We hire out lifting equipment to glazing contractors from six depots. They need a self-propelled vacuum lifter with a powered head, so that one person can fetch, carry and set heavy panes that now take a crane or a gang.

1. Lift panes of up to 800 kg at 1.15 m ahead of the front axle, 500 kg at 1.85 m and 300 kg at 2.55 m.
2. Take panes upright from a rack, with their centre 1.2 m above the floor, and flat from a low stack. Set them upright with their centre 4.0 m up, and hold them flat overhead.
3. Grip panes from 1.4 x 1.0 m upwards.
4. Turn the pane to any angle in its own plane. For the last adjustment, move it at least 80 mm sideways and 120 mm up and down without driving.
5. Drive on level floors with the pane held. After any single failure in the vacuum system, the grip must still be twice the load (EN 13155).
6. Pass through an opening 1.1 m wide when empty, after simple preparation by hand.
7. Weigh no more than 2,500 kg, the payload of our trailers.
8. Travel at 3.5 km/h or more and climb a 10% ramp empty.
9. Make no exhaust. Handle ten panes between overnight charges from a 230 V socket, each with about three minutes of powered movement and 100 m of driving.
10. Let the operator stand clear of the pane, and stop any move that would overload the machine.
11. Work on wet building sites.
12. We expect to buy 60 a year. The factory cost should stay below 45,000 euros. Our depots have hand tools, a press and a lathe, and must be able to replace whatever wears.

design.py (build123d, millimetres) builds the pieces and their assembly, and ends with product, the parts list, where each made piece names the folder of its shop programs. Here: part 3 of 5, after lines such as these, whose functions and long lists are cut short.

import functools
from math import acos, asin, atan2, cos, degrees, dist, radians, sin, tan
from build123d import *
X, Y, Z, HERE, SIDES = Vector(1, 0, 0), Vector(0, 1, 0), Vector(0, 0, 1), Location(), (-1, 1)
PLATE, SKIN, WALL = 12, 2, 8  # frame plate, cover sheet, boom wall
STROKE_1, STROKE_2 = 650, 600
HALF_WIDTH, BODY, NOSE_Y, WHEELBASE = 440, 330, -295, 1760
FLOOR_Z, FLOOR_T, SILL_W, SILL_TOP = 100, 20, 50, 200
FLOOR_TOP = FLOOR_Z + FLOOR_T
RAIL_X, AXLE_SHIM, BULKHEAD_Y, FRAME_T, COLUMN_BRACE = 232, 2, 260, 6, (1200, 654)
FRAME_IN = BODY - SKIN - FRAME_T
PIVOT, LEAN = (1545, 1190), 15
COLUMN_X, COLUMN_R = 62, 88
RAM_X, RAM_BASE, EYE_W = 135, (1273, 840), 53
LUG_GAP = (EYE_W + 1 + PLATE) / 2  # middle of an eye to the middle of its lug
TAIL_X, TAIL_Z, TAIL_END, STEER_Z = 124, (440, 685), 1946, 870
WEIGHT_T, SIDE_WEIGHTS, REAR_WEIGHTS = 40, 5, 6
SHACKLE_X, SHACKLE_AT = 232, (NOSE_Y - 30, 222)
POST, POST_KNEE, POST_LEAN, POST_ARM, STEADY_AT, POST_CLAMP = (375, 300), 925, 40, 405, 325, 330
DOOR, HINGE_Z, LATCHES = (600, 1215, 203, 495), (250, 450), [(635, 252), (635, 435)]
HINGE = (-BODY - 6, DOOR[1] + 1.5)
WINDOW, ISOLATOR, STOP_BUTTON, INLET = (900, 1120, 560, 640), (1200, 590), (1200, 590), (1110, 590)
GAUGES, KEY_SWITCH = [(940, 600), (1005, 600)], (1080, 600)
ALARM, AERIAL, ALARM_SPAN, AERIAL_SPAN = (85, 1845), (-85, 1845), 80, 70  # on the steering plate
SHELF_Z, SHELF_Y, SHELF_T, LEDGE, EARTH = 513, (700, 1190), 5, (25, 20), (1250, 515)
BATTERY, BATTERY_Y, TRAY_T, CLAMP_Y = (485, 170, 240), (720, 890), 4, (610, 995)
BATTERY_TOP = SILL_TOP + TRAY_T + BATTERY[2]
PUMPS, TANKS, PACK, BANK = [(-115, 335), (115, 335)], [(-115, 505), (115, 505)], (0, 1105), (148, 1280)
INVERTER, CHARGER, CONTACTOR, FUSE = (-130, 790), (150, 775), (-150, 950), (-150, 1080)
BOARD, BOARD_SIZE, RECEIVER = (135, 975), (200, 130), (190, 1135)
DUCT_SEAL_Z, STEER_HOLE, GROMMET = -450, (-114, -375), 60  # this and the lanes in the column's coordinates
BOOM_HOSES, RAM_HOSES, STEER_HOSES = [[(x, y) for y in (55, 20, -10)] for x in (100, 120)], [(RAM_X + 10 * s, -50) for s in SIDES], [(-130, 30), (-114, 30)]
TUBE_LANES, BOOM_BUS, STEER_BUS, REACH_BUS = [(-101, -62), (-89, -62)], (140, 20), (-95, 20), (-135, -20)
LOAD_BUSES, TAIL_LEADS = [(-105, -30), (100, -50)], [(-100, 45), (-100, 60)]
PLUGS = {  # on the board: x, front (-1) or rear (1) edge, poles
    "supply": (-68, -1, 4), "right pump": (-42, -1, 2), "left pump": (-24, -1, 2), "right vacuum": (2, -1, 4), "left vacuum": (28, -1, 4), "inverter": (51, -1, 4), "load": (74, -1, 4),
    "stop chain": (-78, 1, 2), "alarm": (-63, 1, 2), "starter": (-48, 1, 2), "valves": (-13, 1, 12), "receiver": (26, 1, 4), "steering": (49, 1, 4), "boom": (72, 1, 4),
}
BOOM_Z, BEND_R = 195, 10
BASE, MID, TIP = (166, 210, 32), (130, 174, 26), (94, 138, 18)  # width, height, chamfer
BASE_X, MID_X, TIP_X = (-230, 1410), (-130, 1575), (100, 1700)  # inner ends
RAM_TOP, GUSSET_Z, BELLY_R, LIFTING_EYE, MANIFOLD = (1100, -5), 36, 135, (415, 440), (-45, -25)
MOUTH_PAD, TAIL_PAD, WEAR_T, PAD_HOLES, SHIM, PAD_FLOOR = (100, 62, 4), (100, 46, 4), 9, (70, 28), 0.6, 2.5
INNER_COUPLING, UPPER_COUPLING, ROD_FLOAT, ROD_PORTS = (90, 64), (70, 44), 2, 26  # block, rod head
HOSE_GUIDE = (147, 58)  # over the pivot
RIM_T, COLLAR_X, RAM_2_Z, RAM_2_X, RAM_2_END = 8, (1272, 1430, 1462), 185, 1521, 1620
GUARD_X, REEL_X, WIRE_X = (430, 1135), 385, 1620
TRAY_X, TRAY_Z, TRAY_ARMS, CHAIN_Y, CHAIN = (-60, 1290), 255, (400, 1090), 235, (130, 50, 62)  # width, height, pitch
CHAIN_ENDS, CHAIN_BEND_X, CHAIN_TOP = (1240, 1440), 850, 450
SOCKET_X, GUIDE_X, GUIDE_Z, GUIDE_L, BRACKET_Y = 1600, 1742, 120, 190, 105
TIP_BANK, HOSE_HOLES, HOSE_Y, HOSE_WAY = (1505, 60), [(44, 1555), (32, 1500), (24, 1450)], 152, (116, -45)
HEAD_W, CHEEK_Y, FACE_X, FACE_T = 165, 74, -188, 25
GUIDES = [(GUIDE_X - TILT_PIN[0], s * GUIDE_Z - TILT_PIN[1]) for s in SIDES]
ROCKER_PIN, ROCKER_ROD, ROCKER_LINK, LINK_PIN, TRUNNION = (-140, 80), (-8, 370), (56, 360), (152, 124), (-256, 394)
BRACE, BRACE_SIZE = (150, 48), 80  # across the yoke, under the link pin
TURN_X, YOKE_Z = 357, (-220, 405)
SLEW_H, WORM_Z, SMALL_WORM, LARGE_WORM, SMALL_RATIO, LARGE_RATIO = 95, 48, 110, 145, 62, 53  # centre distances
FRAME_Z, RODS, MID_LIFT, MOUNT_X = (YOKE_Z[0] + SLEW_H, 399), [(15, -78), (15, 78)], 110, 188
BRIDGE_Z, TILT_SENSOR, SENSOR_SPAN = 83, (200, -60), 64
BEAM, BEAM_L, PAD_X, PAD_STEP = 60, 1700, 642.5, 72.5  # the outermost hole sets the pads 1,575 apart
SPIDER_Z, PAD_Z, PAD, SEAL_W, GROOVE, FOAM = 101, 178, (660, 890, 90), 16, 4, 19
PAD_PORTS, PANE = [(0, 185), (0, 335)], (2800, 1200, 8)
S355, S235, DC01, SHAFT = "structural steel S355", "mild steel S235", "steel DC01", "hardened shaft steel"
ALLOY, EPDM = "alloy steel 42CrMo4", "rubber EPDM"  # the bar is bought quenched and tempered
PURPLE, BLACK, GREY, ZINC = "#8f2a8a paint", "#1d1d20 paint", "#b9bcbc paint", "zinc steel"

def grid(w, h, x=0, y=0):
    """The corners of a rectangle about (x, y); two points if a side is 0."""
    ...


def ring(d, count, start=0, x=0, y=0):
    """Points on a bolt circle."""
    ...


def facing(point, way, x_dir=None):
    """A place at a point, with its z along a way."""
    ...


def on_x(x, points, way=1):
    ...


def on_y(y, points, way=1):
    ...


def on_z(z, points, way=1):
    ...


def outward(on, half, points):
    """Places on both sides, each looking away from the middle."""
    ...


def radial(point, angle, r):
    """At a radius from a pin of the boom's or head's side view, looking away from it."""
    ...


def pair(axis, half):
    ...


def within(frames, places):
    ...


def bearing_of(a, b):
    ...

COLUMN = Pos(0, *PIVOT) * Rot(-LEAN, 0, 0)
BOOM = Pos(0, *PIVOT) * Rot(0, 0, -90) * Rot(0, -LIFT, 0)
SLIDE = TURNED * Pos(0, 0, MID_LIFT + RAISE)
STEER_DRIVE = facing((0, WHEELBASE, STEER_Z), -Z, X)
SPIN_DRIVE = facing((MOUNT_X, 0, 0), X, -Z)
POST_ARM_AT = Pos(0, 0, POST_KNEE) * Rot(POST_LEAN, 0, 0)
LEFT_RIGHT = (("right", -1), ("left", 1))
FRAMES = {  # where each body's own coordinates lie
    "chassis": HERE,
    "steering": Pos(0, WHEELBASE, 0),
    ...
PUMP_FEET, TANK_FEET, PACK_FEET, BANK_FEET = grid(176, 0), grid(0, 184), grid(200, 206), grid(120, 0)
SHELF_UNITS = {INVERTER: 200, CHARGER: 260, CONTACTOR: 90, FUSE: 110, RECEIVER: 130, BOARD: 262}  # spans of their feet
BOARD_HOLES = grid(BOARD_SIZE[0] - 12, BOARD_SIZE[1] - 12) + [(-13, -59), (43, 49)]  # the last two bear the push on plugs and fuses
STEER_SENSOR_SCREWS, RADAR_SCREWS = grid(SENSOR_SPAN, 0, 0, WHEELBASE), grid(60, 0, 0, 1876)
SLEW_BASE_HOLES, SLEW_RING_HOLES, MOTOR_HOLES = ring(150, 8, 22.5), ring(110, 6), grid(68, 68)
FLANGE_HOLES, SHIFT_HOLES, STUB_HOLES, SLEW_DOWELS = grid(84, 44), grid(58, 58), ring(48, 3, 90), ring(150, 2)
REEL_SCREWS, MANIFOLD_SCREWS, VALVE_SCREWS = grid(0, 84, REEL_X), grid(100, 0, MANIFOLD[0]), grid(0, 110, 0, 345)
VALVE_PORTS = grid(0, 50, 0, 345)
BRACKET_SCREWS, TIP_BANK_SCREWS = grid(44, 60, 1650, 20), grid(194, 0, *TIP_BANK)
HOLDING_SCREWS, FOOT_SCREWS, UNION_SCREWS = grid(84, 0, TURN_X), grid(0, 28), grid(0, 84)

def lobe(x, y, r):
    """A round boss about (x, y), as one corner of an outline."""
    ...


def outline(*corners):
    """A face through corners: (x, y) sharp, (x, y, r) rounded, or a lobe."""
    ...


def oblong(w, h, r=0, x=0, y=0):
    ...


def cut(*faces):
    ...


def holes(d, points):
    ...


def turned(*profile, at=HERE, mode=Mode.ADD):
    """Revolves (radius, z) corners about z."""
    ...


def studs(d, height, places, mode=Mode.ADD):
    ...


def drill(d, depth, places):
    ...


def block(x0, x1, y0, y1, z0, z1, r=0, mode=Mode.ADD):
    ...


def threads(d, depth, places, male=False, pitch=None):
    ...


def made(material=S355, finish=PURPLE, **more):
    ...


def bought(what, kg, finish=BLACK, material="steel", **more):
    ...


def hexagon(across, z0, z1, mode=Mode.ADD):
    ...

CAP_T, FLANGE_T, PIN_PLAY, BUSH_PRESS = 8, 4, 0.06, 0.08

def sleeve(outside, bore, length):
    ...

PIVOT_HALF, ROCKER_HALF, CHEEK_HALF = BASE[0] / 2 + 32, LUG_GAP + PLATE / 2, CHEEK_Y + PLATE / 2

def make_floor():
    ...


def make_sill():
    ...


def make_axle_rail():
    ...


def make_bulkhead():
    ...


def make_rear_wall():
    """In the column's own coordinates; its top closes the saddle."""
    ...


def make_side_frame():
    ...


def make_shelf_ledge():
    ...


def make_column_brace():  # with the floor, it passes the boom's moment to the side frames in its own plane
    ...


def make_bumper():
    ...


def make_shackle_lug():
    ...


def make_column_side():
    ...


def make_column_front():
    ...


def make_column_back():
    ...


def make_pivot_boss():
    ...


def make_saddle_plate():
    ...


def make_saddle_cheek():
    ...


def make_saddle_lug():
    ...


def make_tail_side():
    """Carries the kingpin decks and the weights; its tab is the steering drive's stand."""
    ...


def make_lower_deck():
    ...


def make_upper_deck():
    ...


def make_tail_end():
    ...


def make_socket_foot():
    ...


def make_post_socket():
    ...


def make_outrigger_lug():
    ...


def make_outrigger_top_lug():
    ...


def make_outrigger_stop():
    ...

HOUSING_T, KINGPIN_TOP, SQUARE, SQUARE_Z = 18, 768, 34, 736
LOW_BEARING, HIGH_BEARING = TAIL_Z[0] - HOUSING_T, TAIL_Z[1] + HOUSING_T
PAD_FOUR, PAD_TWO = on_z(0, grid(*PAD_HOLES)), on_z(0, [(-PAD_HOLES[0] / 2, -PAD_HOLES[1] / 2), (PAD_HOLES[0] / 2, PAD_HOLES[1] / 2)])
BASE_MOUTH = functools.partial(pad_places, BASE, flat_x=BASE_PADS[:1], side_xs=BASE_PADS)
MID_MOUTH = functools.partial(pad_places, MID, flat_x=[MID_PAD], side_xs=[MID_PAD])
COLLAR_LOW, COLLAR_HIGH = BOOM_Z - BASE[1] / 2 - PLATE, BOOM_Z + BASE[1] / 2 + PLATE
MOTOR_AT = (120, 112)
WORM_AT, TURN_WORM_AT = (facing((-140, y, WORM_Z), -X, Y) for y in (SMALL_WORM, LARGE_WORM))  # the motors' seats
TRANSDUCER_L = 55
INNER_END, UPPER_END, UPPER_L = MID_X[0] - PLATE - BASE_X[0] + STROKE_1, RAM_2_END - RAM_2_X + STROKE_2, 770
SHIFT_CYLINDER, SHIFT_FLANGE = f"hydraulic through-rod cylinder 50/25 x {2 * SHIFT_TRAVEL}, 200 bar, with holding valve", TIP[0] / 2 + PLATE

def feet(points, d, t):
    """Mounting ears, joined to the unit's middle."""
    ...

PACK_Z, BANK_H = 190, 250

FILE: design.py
@bought("hydraulic power pack 24 V 2.2 kW with starter, gear pump 2.1 cm3, relief valve 200 bar and 5 l tank", 24)
def make_power_pack():
    with BuildPart() as part:
        turned((0, -290), (80, -290, 20), (87, -270), (87, 5), (0, 5), at=on_x(0, [(0, PACK_Z)])[0])
        block(5, 65, -65, 65, PACK_Z - 65, PACK_Z + 75, 5)
        turned((0, 65), (64, 65), (64, 270, 8), (0, 270), at=on_x(0, [(0, PACK_Z)])[0])
        studs(50, 70, on_z(PACK_Z + 55, [(190, 0)]))
        studs(40, 30, on_z(PACK_Z + 80, [(-200, 0)]))
        for x in {x for x, _ in PACK_FEET}:
            block(x - 12, x + 12, -115, 115, 0, 5)
            block(x - 4, x + 4, -40, 40, 0, PACK_Z - 45)
        drill(9, 5, on_z(5, PACK_FEET))
    return part.part


@bought("proportional valve bank, 4 sections, coils 24 V 0.8 A, with port reliefs and pressure transducer", 11, "steel")
def make_base_valve_bank():
    with BuildPart() as part:
        block(-45, 45, -50, 50, 0, BANK_H, 3)
        feet(BANK_FEET, 9, 5)
        studs(34, 65, on_x(45, [(s * 24, 110 + 38 * k) for s in SIDES for k in range(4)]))
    return part.part


@bought("proportional valve bank, 5 sections, with port reliefs, CAN driver 24 V 2 A", 9)
def make_tip_valve_bank():
    with BuildPart() as part:
        block(-80, 80, -80, 80, 0, 60, 3)
        feet(grid(TIP_BANK_SCREWS[1][0] - TIP_BANK_SCREWS[0][0], 0), 9, 5)
        studs(28, 32, on_z(60, [(s * 35, 31 * k) for s in SIDES for k in range(-2, 3)]))
    return part.part


ELBOWS = grid(90, 0, MANIFOLD[0], -85)


@bought("hose manifold, 4 passages G1/4, with elbows", 2.2, "aluminium", "aluminium")
def make_manifold():
    x, y = MANIFOLD
    with BuildPart() as part:
        block(x - 65, x + 65, y - 75, y + 70, 0, 40, 3)
        for spot in ELBOWS:
            studs(22, 62, on_z(40, [spot]))
            studs(18, 32, on_y(spot[1], [(spot[0], 90)], -1))
        drill(5.5, 40, on_z(40, MANIFOLD_SCREWS))
    return part.part


@bought("double counterbalance valve G1/4", 0.9, "aluminium", "aluminium")
def make_holding_valve():
    with BuildPart() as part:
        block(-52, 52, -19, 19, 0, 9, 2)
        block(-58, 75, -19, 19, 9, 45, 2)
        studs(22, 32, on_x(75, [(0, 27)]) + on_x(-58, [(0, 27)], -1))
        drill(9, 45, on_z(45, grid(HOLDING_SCREWS[1][0] - HOLDING_SCREWS[0][0], 0)))
    return part.part


@bought("diaphragm vacuum pump 24 V 70 W, 45 l/min, with filter and water trap", 2.8, "aluminium", "aluminium")
def make_vacuum_pump():
    with BuildPart() as part:
        block(-72, -5, -40, 40, 0, 125, 8)
        studs(76, 78, on_x(-6, [(0, 42)]))
        feet(PUMP_FEET, 9, 5)
    return part.part


RESERVOIR, TANK_H = "vacuum reservoir 5 l with filter, check valve, transducer and release valve 24 V 0.4 A", 330


@bought(RESERVOIR, 3.5, "#2a56a8 paint")
def make_reservoir():
    with BuildPart() as part:
        turned((0, 0), (75, 0, 15), (75, TANK_H, 40), (0, TANK_H))
        feet(TANK_FEET, 9, 5)
        turned((0, 6), (72, 6, 12), (72, TANK_H - 3, 37), (0, TANK_H - 3), mode=Mode.SUBTRACT)
    return part.part


@bought(RESERVOIR, 0.8, "brass", "brass")
def make_vacuum_valve():
    with BuildPart() as part:
        block(-30, 30, -30, 30, TANK_H, TANK_H + 45, 3)
        studs(26, 35, on_z(TANK_H + 45, grid(30, 0)))
    return part.part


UNION, UNION_END = "two-passage rotary union for vacuum", SLEW_H + 2 * PLATE + BEAM - 5
ROTOR_FLAT, TEE_Y, TEE_ARM = 10.5, 48, 24
ROTOR_PORTS = outward(on_y, ROTOR_FLAT, [(0, SLEW_H + 2 * PLATE + BEAM / 2)])


@bought(UNION, 1.1, "aluminium", "aluminium")
def make_union_body():
    with BuildPart() as part:
        turned((0, -40), (28.5, -40), (28.5, 95), (12.05, 95), (12.05, 30), (18, 30), (18, 15), (0, 15))
        extrude(outline(*(lobe(*p, 10) for p in UNION_SCREWS)), 6, dir=-Z)
        drill(6.6, 6, on_z(0, UNION_SCREWS))
    return part.part


@bought(UNION, 0.5, "stainless steel", threads=threads(8, 14, [Pos(0, 0, UNION_END)]) + threads(10, 7, ROTOR_PORTS, pitch=1))
def make_union_rotor():
    with BuildPart() as part:
        turned((0, 15.1), (17.5, 15.1), (17.5, 29.9), (12, 29.9), (12, UNION_END), (0, UNION_END))
        drill(8, 16, [Pos(0, 0, UNION_END)])
        studs(15, 2, ROTOR_PORTS, Mode.SUBTRACT)
        drill(10, 8, ROTOR_PORTS)
    return part.part


@bought("push-in swivel branch tee M10x1, long stem, for 8 mm tube", 0.05, "nickel", "brass", threads=threads(10, 6, [HERE], True, 1))
def make_vacuum_tee():  # one a circuit, screwed into the union through the beam's side; its hexagon stands outside
    out, middle = BEAM / 2 + 1 - ROTOR_FLAT, TEE_Y - ROTOR_FLAT
    with BuildPart() as part:
        turned((0, -6), (5, -6), (5, 0), (7, 0), (7, middle), (0, middle))
        hexagon(17, out, out + 7)
        studs(15, 2 * TEE_ARM, on_x(-TEE_ARM, [(0, middle)]))
        drill(8, 2 * TEE_ARM, on_x(TEE_ARM, [(0, middle)]))
        drill(6, middle + 6, [Pos(0, 0, middle)])
    return part.part


@bought("push-in fitting M12 for 8 mm tube", 0.03, "nickel", "brass", threads=threads(12, 9, [HERE], True))
def make_tube_fitting():
    with BuildPart() as part:
        turned((3, -9), (6, -9), (6, 0), (7, 0), (7, 24), (4, 24), (4, 8), (3, 8))
        extrude(outline(*ring(19.6, 6)) - Face(Wire.make_circle(6.5)), 7, dir=Z)
    return part.part


@bought(f"energy chain 35 x 110 inside, R 95, pitch {CHAIN[2]}, with end brackets", 4.5, "black plastic", "PA6-GF30", flexible=True)
def make_energy_chain():
    (w, h, pitch), low, high = CHAIN, TRAY_Z + 6 + CHAIN[1] / 2, CHAIN_TOP + 2 + CHAIN[1] / 2
    fixed, moving, r = CHAIN_ENDS[0], CHAIN_ENDS[1] + STROKE_1 + STROKE_2, (high - low) / 2
    path = Wire([Edge.make_line((fixed, low), (CHAIN_BEND_X, low)), Edge.make_three_point_arc((CHAIN_BEND_X, low), (CHAIN_BEND_X - r, low + r), (CHAIN_BEND_X, high)), Edge.make_line((CHAIN_BEND_X, high), (moving, high))])
    count = round(path.length / pitch)
    links = [Pos(path @ t) * Rot(0, 0, bearing_of((0, 0), tuple(path % t))) for t in ((k + 0.5) / count for k in range(count))]
    with BuildPart() as part:
        with BuildSketch(Plane.XZ.offset(-w / 2), Plane.XZ.offset(w / 2 - 1.5)):
            add([at * oblong(pitch + 16, h, 22) for at in links])
            holes(12, [tuple(path @ (k / count))[:2] for k in range(1, count)])
        extrude(amount=1.5)
        with BuildSketch(Plane.XZ):
            add([at * oblong(22, 1.5, 0, 0, s * (h / 2 - 4)) for at in links for s in SIDES])
        extrude(amount=w / 2 - 1, both=True)
        for x, z in ((fixed, TRAY_Z + 4), (moving, CHAIN_TOP)):
            block(x - 30, x + 35, -w / 2, w / 2, z, z + 4)
            drill(6.6, 4, on_z(z + 4, grid(0, 80, x + 20)))
    return part.part


# ---- Electrics
def cased(l, w, h, span, r=5):
    block(-l / 2, l / 2, -w / 2, w / 2, 0, h, r)
    feet(grid(span, 0), 5.5, 4)


TERMINAL_X = 200


@bought("AGM battery 12 V 150 Ah, M8 terminals", 44, "#2b2d31 plastic", "ABS")
def make_battery():
    l, w, h = BATTERY
    with BuildPart() as part:
        block(-l / 2, l / 2, -w / 2, w / 2, 0, h, 8)
        studs(22, 14, on_z(h, grid(2 * TERMINAL_X, 0)))
    return part.part


@bought("AC traction inverter 24 V 350 A with brake output and CAN", 2.6, "aluminium", "aluminium")
def make_inverter():
    with BuildPart() as part:
        cased(180, 140, 55, SHELF_UNITS[INVERTER])
        studs(18, 14, on_z(55, [(30 * k, -40) for k in (-1, 0, 1)] + grid(100, 0, 0, 40)))
        block(-22, 22, 25, 55, 55, 72, 3)
    return part.part


@bought("battery charger 110-240 V AC to 24 V 30 A", 3.4, "aluminium", "aluminium")
def make_charger():
    with BuildPart() as part:
        cased(240, 120, 55, SHELF_UNITS[CHARGER])
        for k in range(-4, 5):
            block(-110, 110, 12 * k - 1.5, 12 * k + 1.5, 55, 70)
    return part.part


@bought("main contactor 24 V 400 A", 0.9, "black plastic", "PBT-GF30")
def make_contactor():
    with BuildPart() as part:
        cased(70, 60, 65, SHELF_UNITS[CONTACTOR])
        studs(16, 14, on_z(65, grid(0, 34)))
    return part.part


@bought("fuse holder with ANL fuse 400 A, charger fuse 40 A and control fuse 20 A", 0.25, "black plastic", "PBT-GF30")
def make_fuse_holder():
    with BuildPart() as part:
        cased(90, 40, 30, SHELF_UNITS[FUSE])
        studs(16, 14, on_z(30, grid(62, 0)))
    return part.part


@bought("radio remote receiver 24 V with CAN, stop relay and aerial socket, sold with its hand transmitter", 0.5, "#e0b21a plastic", "ABS")
def make_receiver():
    with BuildPart() as part:
        cased(110, 70, 40, SHELF_UNITS[RECEIVER])
        studs(9, 12, on_z(40, [(40, 20)]))
    return part.part


@bought("puck aerial 433 MHz IP67 with coaxial lead", 0.1, "black plastic", "ASA")
def make_aerial():
    with BuildPart() as part:
        turned((0, 0), (26, 0), (24, 22, 8), (0, 22))
        feet(grid(0, AERIAL_SPAN), 5.5, 4)
    return part.part


@bought("low flashing sounder 24 V 0.2 A IP65", 0.1, "#8a4a1a plastic", "PC")
def make_alarm():
    with BuildPart() as part:
        turned((0, 0), (30, 0), (30, 24, 4), (8, 24), (8, 20), (0, 20))
        feet(grid(0, ALARM_SPAN), 5.5, 4)
    return part.part


def panel_head(head, height, neck, depth):
    """The front of a panel part; z = 0 is the panel's face."""
    turned((0, height), (head / 2, height, 2), (head / 2, 0), (neck / 2, 0), (neck / 2, -depth), (0, -depth))


def panel_back(outside, neck, depth, end):
    """Screws on to the neck and clamps the panel."""
    turned((neck / 2, -SKIN), (outside / 2, -SKIN), (outside / 2, -end, 2), (0, -end), (0, -depth - 2), (neck / 2, -depth - 2))


def neck_thread(d, male):
    return threads(d, NECK - SKIN * (not male), [Pos(0, 0, 0 if male else -SKIN)], male, 1)


NECK = 14


@bought("handle for battery isolator", 0.1, "#e0c060 plastic", "PA6-GF30", threads=neck_thread(22, True))
def make_isolator_handle():
    with BuildPart() as part:
        panel_head(48, 12, 22, NECK)
        block(-32, 32, -40, 40, 0, 6, 6)
        block(-8, 8, -28, 28, 6, 34, 4)
    return part.part


@bought("battery isolator 24 V 400 A", 0.4, "black plastic", "PA6-GF30", threads=neck_thread(22, False))
def make_isolator():
    with BuildPart() as part:
        panel_back(70, 22, NECK, 55)
    return part.part


@bought("emergency stop head 22 mm", 0.05, "#c8201a plastic", "PC", threads=neck_thread(22, True))
def make_stop_button():
    with BuildPart() as part:
        panel_head(30, 16, 22, NECK)
        turned((0, 16), (20, 16), (20, 30, 8), (0, 30))
    return part.part


@bought("charging inlet 230 V with earth, 10 A fuse and cap", 0.05, "#2a56a8 plastic", "PA6", threads=neck_thread(22, True))
def make_charging_inlet():
    with BuildPart() as part:
        panel_head(36, 14, 22, NECK)
    return part.part


@bought("terminal hood for charging inlet", 0.03, "black plastic", "PA6", threads=neck_thread(22, False))
def make_inlet_hood():
    with BuildPart() as part:
        panel_back(32, 22, NECK, 40)
    return part.part

def grommet(t):
    r = GROMMET / 2
    with BuildPart() as part:
        turned((r - 4, 2), (r + 3, 2), (r + 3, 0), (r, 0), (r, -t), (r + 3, -t), (r + 3, -t - 2), (r - 4, -t - 2))
    return part.part


@bought(f"grommet {GROMMET} x {SHELF_T}", 0.01, "black rubber", EPDM)
def make_grommet():
    return grommet(SHELF_T)


@bought(f"grommet {GROMMET} x {PLATE}", 0.016, "black rubber", EPDM)
def make_wall_grommet():
    return grommet(PLATE)


@bought(f"grommet {GROMMET} x {FACE_T}", 0.027, "black rubber", EPDM)
def make_head_grommet():
    return grommet(FACE_T)


@bought("ring terminal M6 for 2.5 mm2", 0.002, "tin", "copper")
def make_earth_terminal():
    with BuildPart() as part:
        extrude(outline(lobe(0, 0, 6), (-20, 3), (-20, -3)), 1, dir=Z)
        block(-20, -11, -2.5, 2.5, 1, 5)
        drill(6.4, 1, [Pos(0, 0, 1)])
    return part.part


@bought("key operator 22 mm", 0.05, "chrome", "zinc", threads=neck_thread(22, True))
def make_key_switch():
    with BuildPart() as part:
        panel_head(30, 8, 22, NECK)
        block(-1, 1, -10, 10, 8, 28)
    return part.part


@bought("switch contact block 24 V, two poles of 10 A", 0.04, "black plastic", "PBT-GF30", threads=neck_thread(22, False))
def make_contact_block():
    with BuildPart() as part:
        panel_back(36, 22, NECK, 46)
    return part.part


@bought("panel vacuum gauge 50 mm", 0.12, "#3a3a3e plastic", "ABS", threads=neck_thread(50, True))
def make_vacuum_gauge():
    with BuildPart() as part:
        panel_head(58, 6, 50, 30)
    return part.part


@bought("ring nut M50x1", 0.02, "black plastic", "PA6", threads=threads(50, 8, [Pos(0, 0, 8)], pitch=1))
def make_gauge_nut():
    return sleeve(58, 50, 8)


@bought("magnetic rotary angle sensor 24 V, CAN", 0.15, "black plastic", "PBT-GF30")
def make_steering_sensor():
    with BuildPart() as part:
        studs(44, 18, [HERE])
        feet(grid(SENSOR_SPAN, 0), 5.5, 4)
        studs(20, STEER_Z + PLATE - KINGPIN_TOP - 5, [facing((0, 0, 0), -Z)])
    return part.part


@bought("inclinometer 360 degrees, 24 V, CAN", 0.1, "black plastic", "PBT-GF30")
def make_tilt_sensor():
    with BuildPart() as part:
        cased(46, 40, 18, SENSOR_SPAN)
    return part.part


@bought("reversing radar 24 V, CAN", 0.3, "#c8c8c4 plastic", "ABS")
def make_radar():
    with BuildPart() as part:
        block(-45, 45, -10, 24, 0, 4)
        block(-45, 45, 22, 52, -85, 4, 5)
        drill(5.5, 4, on_z(4, grid(RADAR_SCREWS[1][0] * 2, 0)))
    return part.part


@bought("draw-wire length sensor 1.5 m with inclinometer, 24 V, CAN", 0.6, "black plastic", "PBT-GF30")
def make_reach_sensor():
    with BuildPart() as part:
        block(-40, 40, -32, 32, 0, 42, 12)
        feet(grid(0, REEL_SCREWS[1][1] * 2), 5.5, 4)
    return part.part


# ---- Hardware
HINGE_UNIT, LATCH_UNIT = "weld-on hinge 10 x 50", "quarter-turn latch, 22 mm, with friction spring"
LATCH_GRIP = SKIN + FRAME_T + 0.5


@bought(HINGE_UNIT, 0.02)
def make_hinge_leaf():
    with BuildPart() as part:
        turned((0, -25), (5, -25), (5, -0.1), (2.5, -0.1), (2.5, 25.1), (4, 25.1), (4, 27), (0, 27))
        block(3, 6, 2, 14, -25, -0.1)
    return part.part


@bought(HINGE_UNIT, 0.02)
def make_hinge_knuckle():
    with BuildPart() as part:
        turned((2.55, 0), (5, 0), (5, 25), (2.55, 25))
        block(3, 6, -14, -2, 0, 25)
    return part.part


@bought(LATCH_UNIT, 0.04, "#5c2a58 paint", "zinc", threads=threads(22, LATCH_GRIP - 0.1, [HERE], True, 1))
def make_latch_body():
    with BuildPart() as part:
        panel_head(34, 5, 22, LATCH_GRIP - 0.1)
        Hole(6)
    return part.part


@bought("thin nut M22x1", 0.01, ZINC, threads=threads(22, 5, [Pos(0, 0, 5)], pitch=1))
def make_latch_nut():
    with BuildPart() as part:
        hexagon(27, 0, 5)
        Hole(11)
    return part.part


@bought(LATCH_UNIT, 0.02, ZINC, threads=threads(6, 10, [facing((0, 0, -LATCH_GRIP - 2.8), -Z)]))
def make_latch_spindle():
    with BuildPart() as part:
        turned((0, -LATCH_GRIP), (5.95, -LATCH_GRIP), (5.95, 5.05), (9, 5.05), (9, 7), (0, 7))
        block(-4, 4, -4, 4, -LATCH_GRIP - 2.8, -LATCH_GRIP)
        drill(6, 11, on_z(-LATCH_GRIP - 2.8, [(0, 0)], -1))
        block(-3, 3, -9, 9, 7, 13)
    return part.part


@made(S235, ZINC)
def make_latch_tongue():
    with BuildPart() as part:
        with BuildSketch(Plane.XY.offset(-LATCH_GRIP)):
            add(outline(lobe(0, 0, 10), lobe(34, 0, 8)))
            cut(oblong(8.3, 8.3))
        extrude(amount=-3)
    return part.part


@bought("T-handle locking pin 16 x 100", 0.25, "blackened steel")
def make_lock_pin():
    with BuildPart() as part:
        turned((0, -104), (6, -104), (8, -100), (8, 0), (12, 0), (12, 6), (7, 6), (7, 60), (0, 60))
        studs(14, 76, on_x(-38, [(0, 60)]))
    return part.part


@bought("bow shackle 2 t", 0.3, ZINC, threads=threads(16, 13, on_x(-10.5, [(0, 0)])))
def make_shackle():
    with BuildPart() as part:
        with BuildLine() as bow:
            add(Plane.XZ * Wire(outline((-17, 40), (-17, -28, 25), lobe(0, -62, 28), (17, -28, 25), (17, 40)).edges().sort_by(Axis.Y)[:-1]))
        sweep(Plane(bow.wire() @ 0, z_dir=bow.wire() % 0) * Face(Wire.make_circle(6)), bow.wire())
        split(bisect_by=Plane.XY.offset(-11), keep=Keep.BOTTOM)
        studs(34, 13, outward(on_x, 10.5, [(0, 0)]))
        drill(16, 60, on_x(30, [(0, 0)]))
    return part.part


@bought("screw pin for bow shackle 2 t", 0.1, ZINC, threads=threads(16, 13, on_x(-10.5, [(0, 0)]), True))
def make_shackle_pin():
    with BuildPart() as part:
        turned((0, -23.5), (8, -23.5), (8, 23.5), (11, 23.5), (11, 32, 3), (0, 32), at=on_x(0, [(0, 0)])[0])
    return part.part


@bought("hexagon weld nut DIN 929 M10", 0.01, "blackened steel", threads=threads(10, 8, [Pos(0, 0, 8)]))
def make_weld_nut():
    with BuildPart() as part:
        hexagon(17, 0, 8)
        Hole(5)
    return part.part


@bought("grease nipple DIN 71412 A M6", 0.003, ZINC, threads=threads(6, 5.5, [HERE], True))
def make_grease_nipple():
    with BuildPart() as part:
        turned((0, -5.5), (3, -5.5), (3, 3), (2.3, 3), (2.3, 6), (3.25, 7.5), (2, 10), (0, 10))
        hexagon(7, 0, 3)
    return part.part


HEAVY_WASHER_T = 6


@bought("heavy washer DIN 7349 M12", 0.027, ZINC)
def make_heavy_washer():
    with BuildPart() as part:
        turned((6.5, 0), (15, 0), (15, HEAVY_WASHER_T), (6.5, HEAVY_WASHER_T))
    return part.part


@bought("flanged compression limiter M6", 0.002, ZINC)
def make_pad_limiter():
    with BuildPart() as part:
        turned((3.2, 0), (4.95, 0), (4.95, PAD_FLOOR), (6.45, PAD_FLOOR), (6.45, PAD_FLOOR + 1), (3.2, PAD_FLOOR + 1))
    return part.part


SHOULDER = 70.25  # the nut tightens on it, clear of the pad's sleeve


@bought("shoulder screw ISO 7379 12 x 70, M10", 0.09, "blackened steel", threads=threads(10, 16, [Pos(0, 0, -SHOULDER)], True))
def make_shoulder_screw():
    with BuildPart() as part:
        turned((0, -SHOULDER - 16), (5, -SHOULDER - 16), (5, -SHOULDER), (6, -SHOULDER), (6, 0), (9, 0), (9, 9), (0, 9))
        hexagon(6, 4, 9, Mode.SUBTRACT)
    return part.part


@bought("crank handle 110 with M20 hub", 0.3, "chrome", threads=threads(20, 22, [facing((0, 0, 0), -Z)]))
def make_crank():
    with BuildPart() as part:
        studs(32, 26, [HERE])
        studs(10, 80, on_x(12, [(0, 15)]))
        turned((0, 80), (7, 80), (11, 125, 5), (0, 125), at=on_x(0, [(0, 15)])[0])
        studs(20, 22, [HERE], Mode.SUBTRACT)
    return part.part


def plug(w, h, wall):
    with BuildPart() as part:
        block(-w / 2, w / 2, -h / 2, h / 2, 0, 4, 2 * wall)
        block(wall - w / 2, w / 2 - wall, wall - h / 2, h / 2 - wall, -15, 0, wall)
    return part.part


@bought("ribbed tube plug 80 x 50", 0.02, "black plastic", "LDPE")
def make_post_plug():
    return plug(80, 50, 3)


@bought("ribbed tube plug 60 x 60", 0.02, "black plastic", "LDPE")
def make_beam_plug():
    return plug(BEAM, BEAM, 5)


@bought("float glass pane 2800 x 1200 x 8", 67, "clear", "glass", prop=True)
def make_pane():
    with BuildPart() as part:
        with BuildSketch():
            Rectangle(*PANE[:2])
        extrude(amount=PANE[2])
    return part.part


# ======== Cables and hoses
CABLES, RED, DARK, BLUE, ORANGE = [], "#b8281e rubber", "black rubber", "#24508f rubber", "#d86a1a rubber"


def run(d, finish, *way, bend=5):
    """A cable along corners, rounded to so many diameters. A body's name says whose coordinates follow; between two bodies it hangs free."""
    body, corners = "chassis", []
    for item in way:
        if isinstance(item, str):
            body = item
        else:
            corners.append((body, (FRAMES[body] * Pos(*item)).position))
    legs = [b[1] - a[1] for a, b in zip(corners, corners[1:])]
    wanted = [0, *(d * max(1, bend * tan(radians(a.get_angle(b)) / 2)) for a, b in zip(legs, legs[1:])), 0]
    room = [min(1, leg.length / (a + b + 1e-9)) for leg, a, b in zip(legs, wanted, wanted[1:])]
    eased = [w * min(a, b) for w, a, b in zip(wanted, [1, *room], [*room, 1])]
    through = []
    for k, leg in enumerate(legs):
        (near, start), (far, end), along = corners[k], corners[k + 1], leg.normalized()
        for owner, point, fixed in ((near, start + along * eased[k], k == 0), (far, end - along * eased[k + 1], k == len(legs) - 1)):
            if fixed or near == far and dist(point, through[-1][1]) > d:
                through.append([owner, [round(v, 1) for v in point], [round(v, 4) for v in along]])
    CABLES.append({"d": d, "finish": finish, "through": through})


def duct(x, y, z):
    """A point beside the column, in the saddle's ducts."""
    return tuple((COLUMN * Pos(x, y, z)).position)


def from_plug(name, lead=40, pole=0):
    """Out of one of the board's plugs."""
    x, edge, z = BOARD[0] + PLUGS[name][0] + pole, PLUGS[name][1], SHELF_Z + 12
    return (x, BOARD[1] + edge * (BOARD_SIZE[1] / 2 - 6), z), (x, BOARD[1] + edge * (BOARD_SIZE[1] / 2 + lead), z)


def down_to(x, y, z, top):
    return (x, y, top), (x, y, z)


def up_from(x, y, z, top):
    return (x, y, z), (x, y, top)


def through_chain(lane):
    """Forward beside the tray, round into the chain, and out at its moving end."""
    low, high, back = TRAY_Z + 6 + CHAIN[1] / 2, CHAIN_TOP + 2 + CHAIN[1] / 2, CHAIN_BEND_X - 78
    near, far, front = 128 - lane, CHAIN_Y + lane, 1352 + lane
    return (150, near, low), (front, near, low), (front, far, low), (back, far, low), (back, far, high), (1000, far, high), "tip section", (CHAIN_ENDS[1] - 200, far, high - BOOM_Z)


def past_pivot(lane, u, v):
    """Up the left duct, free from there to the guide over the boom's pivot."""
    y, z = HOSE_GUIDE[0] + v, HOSE_GUIDE[1]
    return duct(*lane, -620), duct(*lane, -330), "boom", (u, y, z - 30), (u, y, z + 75)


def to_ram(lane, u):
    """Up a duct, over the saddle plate, in a slack loop down toward the cylinder's base pin, and up the barrel's inner side."""
    name, s = LEFT_RIGHT[lane[0] > 0]
    return duct(*lane, -620), duct(*lane, -400), duct(*lane, -220), duct(s * (70 + u), -135, -210), duct(s * (35 + u), -130, -380), f"{name} lift barrel", (s * (u - 85), -25, 55), (s * (u - 75), 40, 170)


def into_head(u, v):
    """Through the carriage's face, in a slack loop under the tilt pin, and up in front of the yoke's brace."""
    y, z, x = HOSE_WAY[0] + u, HOSE_WAY[1] + v, BRACE[0] + BRACE_SIZE / 2 + 18
    return (1690, y + 5, z - 30), "shift carriage", (FACE_X - FACE_T - 20, y, z), (FACE_X + 20, y, z), (FACE_X + 70, y, z - 30), "yoke", (x, u + 2.2 * v, -60), (x, u + 2.2 * v, 60)


def over_frame(u, v):
    """In a tall slack loop to the turning frame, which it enters near its axis."""
    return "turning frame", (-75, u, 355 + v), (60, u, 345 + v)


POLE, STUD, ABOVE, UNDER = BATTERY_TOP + 14, SHELF_Z + 69, 640, 500
PLUS, MINUS = (INVERTER[0] - 50, INVERTER[1] + 40), (INVERTER[0] + 50, INVERTER[1] + 40)
PORT, MANIFOLD_Z = FLOOR_TOP + BANK_H, COLLAR_HIGH - PLATE + 20


def lay_power():
    run(14, RED, *up_from(TERMINAL_X, BATTERY_Y[0], POLE, UNDER), *down_to(TERMINAL_X, BATTERY_Y[1], POLE, UNDER))
    run(14, RED, *up_from(-TERMINAL_X, BATTERY_Y[1], POLE, UNDER), (-220, 1212, 470), (-220, 1212, 590), (-275, 1212, 590))
    run(14, RED, (-275, 1186, 600), (FUSE[0] - 31, 1186, 605), *down_to(FUSE[0] - 31, FUSE[1], SHELF_Z + 44, 605))
    run(14, RED, *up_from(FUSE[0] + 31, FUSE[1], SHELF_Z + 44, ABOVE), *down_to(CONTACTOR[0], CONTACTOR[1] + 17, STUD + 10, ABOVE))
    run(12, RED, *up_from(CONTACTOR[0], CONTACTOR[1] - 17, STUD + 10, ABOVE), *down_to(*PLUS, STUD, ABOVE))
    run(12, RED, (CONTACTOR[0] + 8, CONTACTOR[1] - 17, STUD + 4), (-80, 933, STUD + 4), (-36, 1036, 590), (-36, 1036, 470), *down_to(190, PACK[1], 435, 478))
    run(12, DARK, *up_from(-TERMINAL_X, BATTERY_Y[0], POLE, UNDER), (-42, 946, 465), (-42, 946, ABOVE), *down_to(*MINUS, STUD, ABOVE))
    run(12, DARK, *up_from(110, PACK[1], 374, 484), (-90, 780, 484), (-130, BATTERY_Y[0], POLE - 5), (11 - TERMINAL_X, BATTERY_Y[0], POLE - 5))
    for k in (-30, 0, 30):
        run(12, ORANGE, *up_from(INVERTER[0] + k, INVERTER[1] - 40, STUD, 630), (k, 440, 610), (40 + k, 320, 520), *down_to(40 + k, 125, 467, 520))
    run(8, DARK, *up_from(INVERTER[0] - 10, PLUS[1], STUD + 3, 660), (60, 560, 650), (150, 320, 500), *down_to(172, MOTOR_AT[0], 412, 480))  # brake and encoder
    run(8, DARK, (BODY - 40, *INLET), (256, *INLET), (256, 890, 595), (230, 890, 540), (230, CHARGER[1] + 60, 540))
    run(4, "#8fae2a rubber", (BODY - 40, INLET[0] + 8, INLET[1] - 8), (272, INLET[0] + 8, INLET[1] - 8), (280, 1170, 540), (FRAME_IN - 3, 1205, EARTH[1]), (FRAME_IN - 3, EARTH[0] - 20, EARTH[1]))  # protective earth
    run(6, RED, (CHARGER[0] - 120, 800, 545), (5, 800, 545), (5, 1085, 550), (FUSE[0] + 39, FUSE[1], 550))
    run(6, DARK, (CHARGER[0] - 120, 780, 550), (-15, 780, 550), (-15, MINUS[1], 576), (MINUS[0] + 9, MINUS[1], 576))


def lay_control():
    run(4, RED, (FUSE[0] - 20, FUSE[1] - 20, 530), (FUSE[0] - 20, 1035, 530), (-240, 1035, 600), (-240, 1074, 600), (-276, 1074, 600))
    run(4, RED, (-276, 1086, 600), (-225, 1086, 600), (-225, 885, 610), (10, 885, 600), *from_plug("supply", 30, -2.5)[::-1])
    run(4, DARK, *from_plug("supply", 45, 2.5), (-20, 865, 576), (MINUS[0], 865, 576), (MINUS[0], MINUS[1] + 9, 576))
    run(3, RED, *from_plug("stop chain", 20, -2), (60, 1062, 600), (255, 1194, 595), (284, 1194, 595))
    run(3, RED, (284, 1206, 585), (250, 1206, 585), (225, 1206, 535), (225, RECEIVER[1] + 35, 535))
    run(3, RED, (RECEIVER[0] - 55, 1112, 540), (70, 1092, 560), (-90, 960, 545), (CONTACTOR[0] + 35, 960, 545))
    run(3, DARK, *from_plug("stop chain", 30, 2), (0, 1070, 560), (-85, 940, 555), (CONTACTOR[0] + 35, 940, 555))
    top = STEER_Z + PLATE + 10
    for lane, z, (x, y), start, r in zip(TAIL_LEADS, (15, -15), (ALARM, AERIAL), ([*from_plug("alarm", 45), (60, 1110, 600)], up_from(RECEIVER[0] + 40, RECEIVER[1] + 20, SHELF_Z + 52, 605)), (30, 25)):
        side = 1 if x > 0 else -1
        run(6, DARK, *start, (lane[0], 1290, 605 + z / 3), duct(*lane, -560), duct(*lane, STEER_HOLE[1] + z), duct(lane[0], 140, STEER_HOLE[1] + z), (x / 3 - 50, 1610, top + 12), (x + 20 * side, 1700, top), (x + 20 * side, y - (r**2 - 20**2) ** 0.5, top))
    for k, (lane, (side, _)) in enumerate(zip(LOAD_BUSES, LEFT_RIGHT)):
        end = 80 + TRANSDUCER_L
        run(6, DARK, *from_plug("load", 30, 6 * k - 3), (206 + 6 * k, 880, 585), (206 + 6 * k, 1215, 585), (lane[0], 1235, 585), *to_ram(lane, -20), (0, end + 35, 240), (0, end + 35, VALVE_PORTS[0][1]), (0, end, VALVE_PORTS[0][1]))
        run(6, DARK, f"{side} lift barrel", (0, end + 35, VALVE_PORTS[0][1] - 30), (0, end + 35, VALVE_PORTS[1][1]), (0, end, VALVE_PORTS[1][1]))
    run(5, DARK, *from_plug("starter", 175), (90, 1215, 415), (190, 1215, 415), (190, PACK[1] + 25, 415))
    run(10, DARK, *from_plug("valves", 35), (100, 1120, 530), (100, 1218, 530), (225, 1215, 440), *down_to(225, BANK[1] - 24, 361, 420))
    run(6, DARK, *from_plug("receiver", RECEIVER[1] - 35 - BOARD[1] - BOARD_SIZE[1] / 2))
    run(6, DARK, *from_plug("inverter", 50), (186, 860, 615), *down_to(INVERTER[0] + 10, PLUS[1], STUD + 3, 625))
    for (side, _), (x, y), (u, v) in zip(LEFT_RIGHT, PUMPS, TANKS):
        run(6, DARK, *from_plug(f"{side} pump", 55), (x / 8 + 100, 855, 605), (x / 8, 640, 600), (x / 8, 420, 420), *down_to(x + 40, y, FLOOR_TOP + 80, 300))
        run(6, DARK, *from_plug(f"{side} vacuum", 55), (u / 8 + 150, 855, 615), *down_to(u + 15, v, FLOOR_TOP + TANK_H + 80, 610))
    run(6, DARK, *from_plug("steering", 30), (184, 1072, 600), (170, 1250, 620), (-95, 1270, 620), duct(*STEER_BUS, -560), duct(*STEER_BUS, STEER_HOLE[1]), duct(STEER_BUS[0], 135, STEER_HOLE[1]), (-40, 1598, 905), (0, 1680, 892), (0, WHEELBASE - 22, 892))
    run(6, DARK, (0, WHEELBASE + 22, 892), (0, 1830, 915), *down_to(0, RADAR_SCREWS[0][1] + 37, STEER_Z + PLATE + 4, 915))
    run(8, DARK, *from_plug("boom", 30), (207, 1072, 600), (170, 1260, 590), *past_pivot(BOOM_BUS, 0, 19), (20, 128, 286), *through_chain(0), (1510, CHAIN_Y, 282), (1540, CHAIN_Y, 120), (1540, 202, 120))
    run(6, DARK, *from_plug("boom", 22, -6), (201, 1064, 610), (160, 1240, 630), (-140, 1260, 630), duct(*REACH_BUS, -580), duct(*REACH_BUS, -240), "boom", (90, -125, -60), (230, -110, BOOM_Z), (REEL_X - 40, -105, BOOM_Z))
    run(1.5, "stainless steel", "boom", (REEL_X + 40, -106, BOOM_Z), "tip section", (WIRE_X - 6, -106, 0))  # the reach sensor's wire
    x, z = TILT_SENSOR
    run(6, DARK, "tip section", (TIP_BANK[0] + 80, 160, 100), (1660, 215, 100), (1760, 215, 60), "yoke", (20, 215, -10), (120, 176, -10), (x, 176, -10), (x, 176, z + 20))
    run(6, DARK, "yoke", (x, 176, z - 20), (x, 176, YOKE_Z[0] + WORM_Z), (TURN_X - LARGE_WORM, 130, YOKE_Z[0] + WORM_Z))


def lay_oil_hoses():
    for k, lane in enumerate((-24, 24)):
        x, s = BANK[0] - 30 + 28 * k, SIDES[k]
        run(12, DARK, *up_from(35, PACK[1] + 20 * s, FLOOR_TOP + PACK_Z + 75, 490), (BANK[0] - 18 * s, 1185, 490), (BANK[0] - 18 * s, 1185, 215), (BANK[0] - 18 * s, BANK[1] - 50, 165))
        run(12, DARK, *up_from(x, 1318, PORT, 440), *past_pivot(BOOM_HOSES[k][0], 13, 6.5 * s), (50, 128 + lane, 286), *through_chain(-lane), (1545 - lane, CHAIN_Y - lane, 282), *down_to(1545 - lane, 150, 140, 215))
        run(12, DARK, *up_from(x, 1293, PORT, 440), *past_pivot(BOOM_HOSES[k][1], -13, 6.5 * s), (-120, HOSE_GUIDE[0] + 7 * s, BOOM_Z), (-350 - 13 * s, 120 + 7 * s, BOOM_Z), (-350 - 13 * s, -ROD_PORTS / 2 * s, BOOM_Z), (BASE_X[0] + 8, -ROD_PORTS / 2 * s, BOOM_Z))
        run(12, DARK, *up_from(x, 1268, PORT, 440), *past_pivot(BOOM_HOSES[k][2], 0, 6.5 * s), (-60, HOSE_GUIDE[0] + 7 * s, 270), (-210 - 12 * s, 130 + 7 * s, MANIFOLD_Z), (-210 - 12 * s, 18 - 12 * s, MANIFOLD_Z), (MANIFOLD[0] - 65, 18 - 12 * s, MANIFOLD_Z))
        run(12, DARK, "boom", (MANIFOLD[0] + 65, -76 + 12 * s, MANIFOLD_Z), (420, -100 + 7 * s, 335), (610, -105 + 7 * s, 390), (700, -105 + 7 * s, 640), (1000, -95 + 7 * s, 590), "middle section", (650, -60 + 7 * s, 340), (690, -38 + 9 * s, 230), (RAM_2_X - UPPER_L + 20, -38 + 9 * s, 225), bend=12)
        run(12, DARK, *up_from(178, 1305 + 12 * s, PORT, 440), *to_ram(RAM_HOSES[k], 7 * s), (12 * s, 64, 215), (12 * s, 64, 260))
        run(12, DARK, *up_from(x, 1243, PORT, 470 + 16 * k), (-RAM_X + 10 * s, 1243, 470 + 16 * k), *to_ram((RAM_HOSES[k][0] - 2 * RAM_X, RAM_HOSES[k][1]), -7 * s), (12 * s, 64, 215), (12 * s, 64, 260))
        run(12, DARK, *up_from(178, 1255 + 12 * s, PORT, 550 + 16 * k), (STEER_HOSES[k][0], 1255, 550 + 16 * k), duct(*STEER_HOSES[k], -560), duct(*STEER_HOSES[k], STEER_HOLE[1]), duct(STEER_HOSES[k][0], 130, STEER_HOLE[1]), (-200 + 12 * s, 1575, 822), (-200 + 12 * s, 1617, 822))
        run(8, "chrome", f"{LEFT_RIGHT[k][0]} lift barrel", (0, 62, 460), (0, 64, 690), (0, 37, 690))
        run(10, DARK, "tip section", (TIP_BANK[0] + 80, 150, 12 * s), (GUIDE_X - 30, 150, 12 * s), (GUIDE_X - 30, SHIFT_FLANGE + 20, 12 * s))
        run(10, DARK, "tip section", *up_from(1490 + 14 * s, 128, 140, 215), (1560 + 14 * s, 120, 250), (1500, 20 + 12 * s, 262), (1385, -10 + 8 * s, 245), "tilt barrel", (12 * s, -56, -375), (12 * s, -56, -300))
        run(12, DARK, "tip section", (1500, HOSE_Y + 7 * s, -20), (1500, HOSE_Y + 7 * s, -90), (1640, 240 + 7 * s, -60), (1800, 215 + 7 * s, 20 + 8 * s), "yoke", (80, 200, -130 + 18 * s), (240 + 14 * s, 200, -310 + 16 * s), (400 - 22 * s, 190, -300 + 22 * s), (385 - 30 * s, 80, -255), (385 - 30 * s, 19, -255), bend=9)
        run(10, DARK, "yoke", (345 + 9 * s, -19, -250), (345 + 9 * s, -200 - 12 * s, -250), (335, -200 - 12 * s, -172), (TURN_X - LARGE_WORM + 34, -200 - 12 * s, -172))
    run(10, DARK, "middle section", (RAM_2_X - UPPER_L + 90, -38, 228), (900, -45, 235), (990, -60, 320), (1170, -35, 290), *down_to(RAM_2_X - 290, 0, RAM_2_Z + 44, 280), bend=9)
    for s in SIDES:
        x, y = HOSE_HOLES[0][1], HOSE_Y + 6 * s
        run(10, DARK, "tip section", *up_from(x - 6, y, -20, -88), *into_head(6 * s, -11), "turning frame", (-70, 6 * s, 270), (-75 + 10 * s, 6 * s, 180), (-85 + 10 * s, 0, 5 + 90 * s), (-30, 0, 5 + 90 * s))
        run(10, DARK, "tip section", *up_from(x + 6, y, -20, -76), *into_head(6 * s, 0), *over_frame(6 * s, 6), "lift carriage", (236 + 9 * s, 6 * s, 198), (236 + 9 * s, 76, 200))


def lay_vacuum_tubes():
    """The red circuit holds the pads' outer chambers, the blue one the inner: 0.53 m2 and 32 to 40 kN each."""
    for s, colour, (x, y), (u, v), gauge, elbow, lane, (_, port) in zip(SIDES, (RED, BLUE), PUMPS, TANKS, GAUGES, ELBOWS[::-1], TUBE_LANES, PAD_PORTS[::-1]):
        valve = FLOOR_TOP + TANK_H + 22
        run(8, colour, *up_from(x - 38, y, FLOOR_TOP + 125, valve), (u, v - 80, valve), (u, v - 30, valve))
        run(8, colour, (u - 12, v + 30, valve), (u - 12, 600, valve), (-250 + 6 * s, 680, gauge[1] + 30), (-250 + 6 * s, *gauge), (30 - FRAME_IN, *gauge))
        run(8, colour, (u + 12, v + 30, valve), (u + 12, 590, valve), (lane[0], 660, 675), (lane[0], 1330, 675), duct(*lane, -480), duct(*lane, -290), duct(-115, -75, -205 - 6 * s), duct(-135, 5, -170 - 6 * s), "boom", (elbow[0] - 70, -150, 215), (elbow[0], -150, 290), (elbow[0], -150, MANIFOLD_Z + 70), (elbow[0], -117, MANIFOLD_Z + 70))
        run(8, colour, "boom", (MANIFOLD[0] + 20 * s, 45, MANIFOLD_Z), (MANIFOLD[0] + 20 * s, 128 - 13 * s, MANIFOLD_Z), *through_chain(13 * s), (1610, CHAIN_Y + 13 * s, 282), (1620, 205 + 5 * s, -70), *into_head(6 * s, 11), *over_frame(6 * s, -6), (100, 12 * s, 335), (105, 110 * s, 335), (105, 110 * s, 268), "lift carriage", (100, 10 * s, 112), (98, 8 * s, 0), (MOUNT_X - PLATE - 40, 8 * s, 0))
        y, z = -TEE_Y * s, PLATE + BEAM / 2
        for k, loop in zip(SIDES, ([(-230, y, 20), (-420, 80 + y, -135 - 8 * s), (-660, 200, -90)], [(270, y, 20), (330, 50 + y, -130), (590, 180, -215 - 8 * s), (700, 220, -70)])):
            run(8, colour, "beam", ((TEE_ARM - 12) * k, y, z), (150 * k, y, z), *loop, *down_to(k * PAD_X, port, PAD_Z - 16, 60), bend=16)


# ======== Assembly: the list below is also the order of work
# Screws without a lock nut are set with thread locker; the joins name it only where it seals or is the only hold
BODIES, JOINS, PLACED, OUT = {}, [], [], "out"


def extent(piece, place):
    box = own_box(piece)
    corners = [(place * Pos(x, y, z)).position for x in (box.min.X, box.max.X) for y in (box.min.Y, box.max.Y) for z in (box.min.Z, box.max.Z)]
    return [(min(v), max(v)) for v in zip(*corners)]


@functools.cache
def own_box(piece):
    return piece.bounding_box()


def heading(frame, way):
    return [round(v, 6) for v in (frame * Pos(Vector(way).normalized())).position - frame.position]


class Bench:
    """A sub-assembly that is built aside, once for each of its bodies (a right and a left one, say)."""

    def __init__(self, name, *bodies, frames=None):
        self.name, self.bodies, self.frames = name, bodies, frames or [FRAMES[b] for b in bodies]
        self.steps, self.last = [[] for _ in bodies], []

    def __call__(self, piece, places=(HERE,), way=None, travel=None, body=None, link=None, along=False, path=None, **joins):
        """Puts copies of a piece, each from a way (its own z if none; OUT: from its side).
        body: whose they are, if not the bench's; link: the same, and in that body's coordinates;
        along: in one step with the piece before; weld, press, glue: the pieces that each is joined to where it touches them."""
        owners = link or body or self.bodies
        owners = [owners] * len(self.bodies) if isinstance(owners, str) else owners
        copies, steps = [], []
        for k, owner in enumerate(owners):
            frame = FRAMES[owner] if link else self.frames[k % len(self.frames)]
            for place in places(k) if callable(places) else places:
                name = f"{piece.label}-{sum(p[0] == piece.label for p in PLACED) + 1}"
                box = extent(piece, FRAMES[owner].inverse() * frame * place)
                for how, others in joins.items():
                    touching = [n for label, n, b, other in PLACED if label in others.split(", ") and b == owner and all(p[0] < q[1] + 0.6 and q[0] < p[1] + 0.6 for p, q in zip(box, other))]
                    JOINS.extend([name, n, how] for n in touching)
                PLACED.append((piece.label, name, owner, box))
                BODIES.setdefault(owner, []).append(name)
                if along:
                    steps.append(self.last[len(steps)])
                    steps[-1]["put"].append(name)
                else:
                    toward = heading(frame * place, Z) if way is None else heading(frame, place.position if way is OUT else way(k) if callable(way) else way)
                    low, high = extent(piece, facing((0, 0, 0), toward).inverse() * frame * place)[2]
                    steps.append({"put": [name], **({"path": path} if path else {"from": toward, "travel": travel or round(high - low + 10)})})
                    self.steps[k % len(self.steps)].append(steps[-1])
                copies.append(frame * place * piece)
        self.last = steps
        return copies

    def take(self, bench, way, travel, only=None):
        """Fits what another bench has built, from a way in that bench's coordinates."""
        for k in only or range(len(bench.bodies)):
            name, steps, mine = bench.name + f" {k + 1}" * (len(bench.bodies) > 1), bench.steps[k], self.steps[k % len(self.steps)]
            mine += [{"group": name, "steps": steps}] if len(steps) > 1 else []
            mine.append({"put": [f"@{name}"] if len(steps) > 1 else steps[0]["put"], "from": heading(bench.frames[k], way(k) if callable(way) else way), "travel": travel})
        return []


def both(body):
    return [f"{n} {body}" for n, _ in LEFT_RIGHT]


def across(point):
    """A pin's place at a point of the boom's or head's side view."""
    return on_y(0, [point])


def ends(places, half):
    """Both ends of pins that lie along their z."""
    return within(places, outward(on_z, half, [(0, 0)]))


def nipples(places, d):
    """On the flanks of bosses."""
    return within(places, on_x(d / 2, [(0, 0)]))


def lock_screws(locks, d, length, half):
    """Set screws in the edges of a pair of plates, down on a pin."""
    return within(pair(Y, half), [p for point, angle, _ in locks for p in radial(point, angle, (d - PIN_PLAY) / 2 + length)])


def tube_screws(tubes, length):
    return within(tubes, on_x((PIN_PLAY - 25) / 2 - 12, [(0, length / 2)], -1))


def on_shelf(spot):
    return [Pos(*spot, SHELF_Z)]


FLIPPED, CENTRE_LINE = [HERE, Rot(180, 0, 0)], Pos(0, 0, BOOM_Z)
PIVOT_AT, RAM_BASE_AT, GUIDES_AT = on_x(0, [PIVOT]), on_x(0, [RAM_BASE]), on_y(0, GUIDES)
HOUSINGS = [facing((0, WHEELBASE, LOW_BEARING), -Z, -X), facing((0, WHEELBASE, HIGH_BEARING), Z, X)]
HINGES = [Pos(*HINGE, z) for z in HINGE_Z]
LATCH_BODIES, WORMS = ["latch 1", "latch 2"], ["steering worm", "rotation worm"]
DRIVES, MOTOR_SCREWS = [STEER_DRIVE, SLIDE * SPIN_DRIVE], on_z(10, MOTOR_HOLES)
INNER_AT, UPPER_AT, SHIFT_RAM_AT = on_x(MID_X[0] - PLATE, [(0, 0)], -1), on_x(RAM_2_X, [(0, RAM_2_Z)]), across((GUIDE_X, 0))
GUIDE_TUBES, LIFT_TUBES = [facing((GUIDE_X, 0, s * GUIDE_Z), Y, Z * s) for s in SIDES], [facing((*p, 0), Z, -X) for p in RODS]
TRUNNIONS = [facing((TRUNNION[0], s * CHEEK_HALF, TRUNNION[1]), Y * s, X * -s) for s in SIDES]
TOP_PIVOT, UNION_AT = on_z(YOKE_Z[1] + PLATE, [(TURN_X, 0)]), on_x(MOUNT_X - PLATE, [(0, 0)])
LINK_AT = facing(((ROCKER_LINK[0] + LINK_PIN[0]) / 2, 0, (ROCKER_LINK[1] + LINK_PIN[1]) / 2), Y, (LINK_PIN[0] - ROCKER_LINK[0], 0, LINK_PIN[1] - ROCKER_LINK[1]))
EYE_PINS, GUARD_AT = across(ROCKER_ROD) + across(ROCKER_LINK), facing((0, -BASE[0] / 2, BOOM_Z), -Y, X)
COLLARS, LINK_TUBES, PIVOT_RINGS = [facing((ROCKER_PIN[0], s * CHEEK_HALF, ROCKER_PIN[1]), Y * s, -Z) for s in SIDES], outward(on_y, LUG_GAP - PLATE / 2, [LINK_PIN]), outward(on_y, BASE[0] / 2, [(0, 0)])
DOWELS_AT = on_z(PLATE, SLEW_DOWELS, -1)
STANDOFFS = on_z(SHELF_Z - SHELF_T, [(BOARD[0] + x, BOARD[1] + y) for x, y in BOARD_HOLES])
DASH, UNDER_BRACE = functools.partial(on_x, -FRAME_IN, way=-1), [[-50, 0, 0], [0, -150, 0], [0, 0, 300]]
PAD_FRAMES, PAD_PINS = [FRAMES["beam"] * Pos(s * PAD_X, 0, 0) for s in SIDES], grid(2 * PAD_X, 0, 0, PLATE + BEAM / 2)


MOUTHS = within([FRAMES["middle section"]], MID_MOUTH(WALL + SHIM)) + within([BOOM * CENTRE_LINE], BASE_MOUTH(WALL + SHIM)[:2] + BASE_MOUTH(WALL + SHIM)[:1:-1])


def mouth_screws(places):
    """The screws of the pads in a mouth, and apart from them those that pass through the keeper and the covers."""
    every = within(places, PAD_FOUR)
    return every[:2] + every[4:8], every[2:4] + every[8:]


def keeper_place(places):
    return [places[0] * Pos(PAD_HOLES[0] / 2, 0, 0)]


def steady(height, way=1):
    """Along a post's steady screw, which points outward."""
    return lambda k: [facing((POST_ARM_AT * Pos(SIDES[k] * height, 0, STEADY_AT)).position, X * SIDES[k] * way, -Z)]


def slab(first, count):
    return [first + WEIGHT_T * (k + 0.5) for k in range(count)]


if __name__ == "__main__":
    machine, chassis, hood, shelf, dash, right_side, left_side = (Bench(n, "chassis") for n in ("machine", "chassis weldment", "hood", "electrics shelf", "instrument panel", "right panel", "left panel"))
    drives = Bench("slewing drive", "chassis", "lift carriage", frames=DRIVES)
    motors = Bench("orbit motor", "chassis", "lift carriage", frames=[d * WORM_AT for d in DRIVES])
    wear_pads = Bench("mouth pad", *["middle section"] * 4, *["boom"] * 6, frames=MOUTHS)
    kingpin, steer_drive = Bench("kingpin", "steering"), Bench("steering drive", "chassis")
    hubs, outriggers, rollers = Bench("rear hub", *both("rear wheel")), Bench("outrigger", *both("outrigger")), Bench("roller", *both("outrigger"))
    posts, rams, tilt_ram = Bench("post", "chassis", "chassis", frames=[FRAMES[b] for b in both("steady screw")]), Bench("lift cylinder", *both("lift barrel")), Bench("tilt cylinder", "tilt barrel")
    boom, middle, tip = Bench("boom", "boom"), Bench("middle section", "middle section"), Bench("tip section", "tip section")
    carriage, rocker, link, yoke = (Bench(n, n) for n in ("shift carriage", "rocker", "link", "yoke"))

    links = Bench("link bearer", "yoke", "yoke")
    frame, slide, core = Bench("turning frame", "turning frame"), Bench("lift carriage", "lift carriage"), Bench("turn and lift unit", "turning frame")
    carriers, pads = (Bench(n, "beam", "beam", frames=PAD_FRAMES) for n in ("pad carrier", "pad"))
    OUTRIGGERS = [FRAMES[b] for b in both("outrigger")]
    assembly = Compound(children=[
        # -- Chassis: MAG welded in a jig, line bored, painted
        *chassis(make_floor()),  # Floor
        *chassis(make_sill(), pair(X, BODY - SILL_W / 2), OUT, weld="Floor"),  # Sill
        *chassis(make_axle_rail(), pair(X, RAIL_X), Z, weld="Floor"),  # Axle rail
        *chassis(make_bulkhead(), way=Z, weld="Floor, Sill, Axle rail"),  # Bulkhead
        *chassis(make_bumper(), way=-Y, weld="Axle rail"),  # Bumper
        *chassis(make_shackle_lug(), pair(X, SHACKLE_X), -Y, weld="Bumper"),  # Shackle lug
        *chassis(make_rear_wall(), [COLUMN], Y, weld="Sill, Axle rail"),  # Rear wall
        *chassis(make_column_side(), pair(X, COLUMN_X), Z, weld="Floor, Rear wall"),  # Column side
        *chassis(make_pivot_boss(), PIVOT_AT, weld="Column side"),  # Pivot boss
        *chassis(make_column_back(), [COLUMN * Pos(0, COLUMN_R - PLATE / 2, 0)], -Y, 250, weld="Column side"),  # Column back
        *chassis(make_column_front(), [COLUMN * Pos(0, PLATE / 2 - COLUMN_R, 0)], -Y, weld="Column side"),  # Column front
        *chassis(make_column_brace(), way=-Y, travel=320, weld="Column front, Rear wall"),  # Column brace
        *chassis(make_saddle_plate(), [COLUMN], -Y, weld="Column side"),  # Saddle plate
        *chassis(make_saddle_lug(), pair(X, RAM_X - LUG_GAP), -Y, weld="Saddle plate"),  # Saddle lug
        *chassis(make_saddle_cheek(), pair(X, RAM_X + LUG_GAP), OUT, weld="Saddle plate, Rear wall"),  # Saddle cheek
        *chassis(make_side_frame(), pair(X, FRAME_IN + FRAME_T / 2), OUT, weld="Sill, Bulkhead, Rear wall, Column brace"),  # Side frame
        *chassis(make_shelf_ledge(), pair(X, FRAME_IN - LEDGE[0] / 2), Z, 250, weld="Side frame"),  # Shelf ledge
        *chassis(make_tail_side(), pair(X, TAIL_X), Y, weld="Rear wall"),  # Tail side
        *chassis(make_lower_deck(), way=Y, weld="Tail side"),  # Lower deck
        *chassis(make_upper_deck(), way=Y, weld="Tail side"),  # Upper deck
        *chassis(make_tail_end(), way=Y, weld="Tail side, Lower deck, Upper deck"),  # Tail end
        *chassis(make_socket_foot(), outward(on_x, POST[0], [(POST[1], (FLOOR_Z + SILL_TOP) / 2)]), weld="Sill"),  # Socket foot
        *chassis(make_post_socket(), [Pos(s * POST[0], POST[1], 0) for s in SIDES], weld="Socket foot"),  # Post socket
        *chassis(make_weld_nut(), on_y(POST[1] + 30, grid(2 * POST[0], 0, 0, POST_CLAMP)), weld="Post socket"),  # Weld nut
        *chassis(make_outrigger_lug(), OUTRIGGERS[:1], -X, weld="Sill"),  # Outrigger lug
        *chassis(make_outrigger_lug(), OUTRIGGERS[1:], X, weld="Sill"),  # Outrigger lug
        *chassis(make_outrigger_top_lug(), OUTRIGGERS, travel=60, weld="Sill"),  # Outrigger top lug
        *chassis(make_outrigger_stop(), [at * Pos(58, -33 * s, 0) for at, s in zip(OUTRIGGERS, SIDES)], -Y, 60, weld="Outrigger lug, Outrigger top lug"),  # Outrigger stop
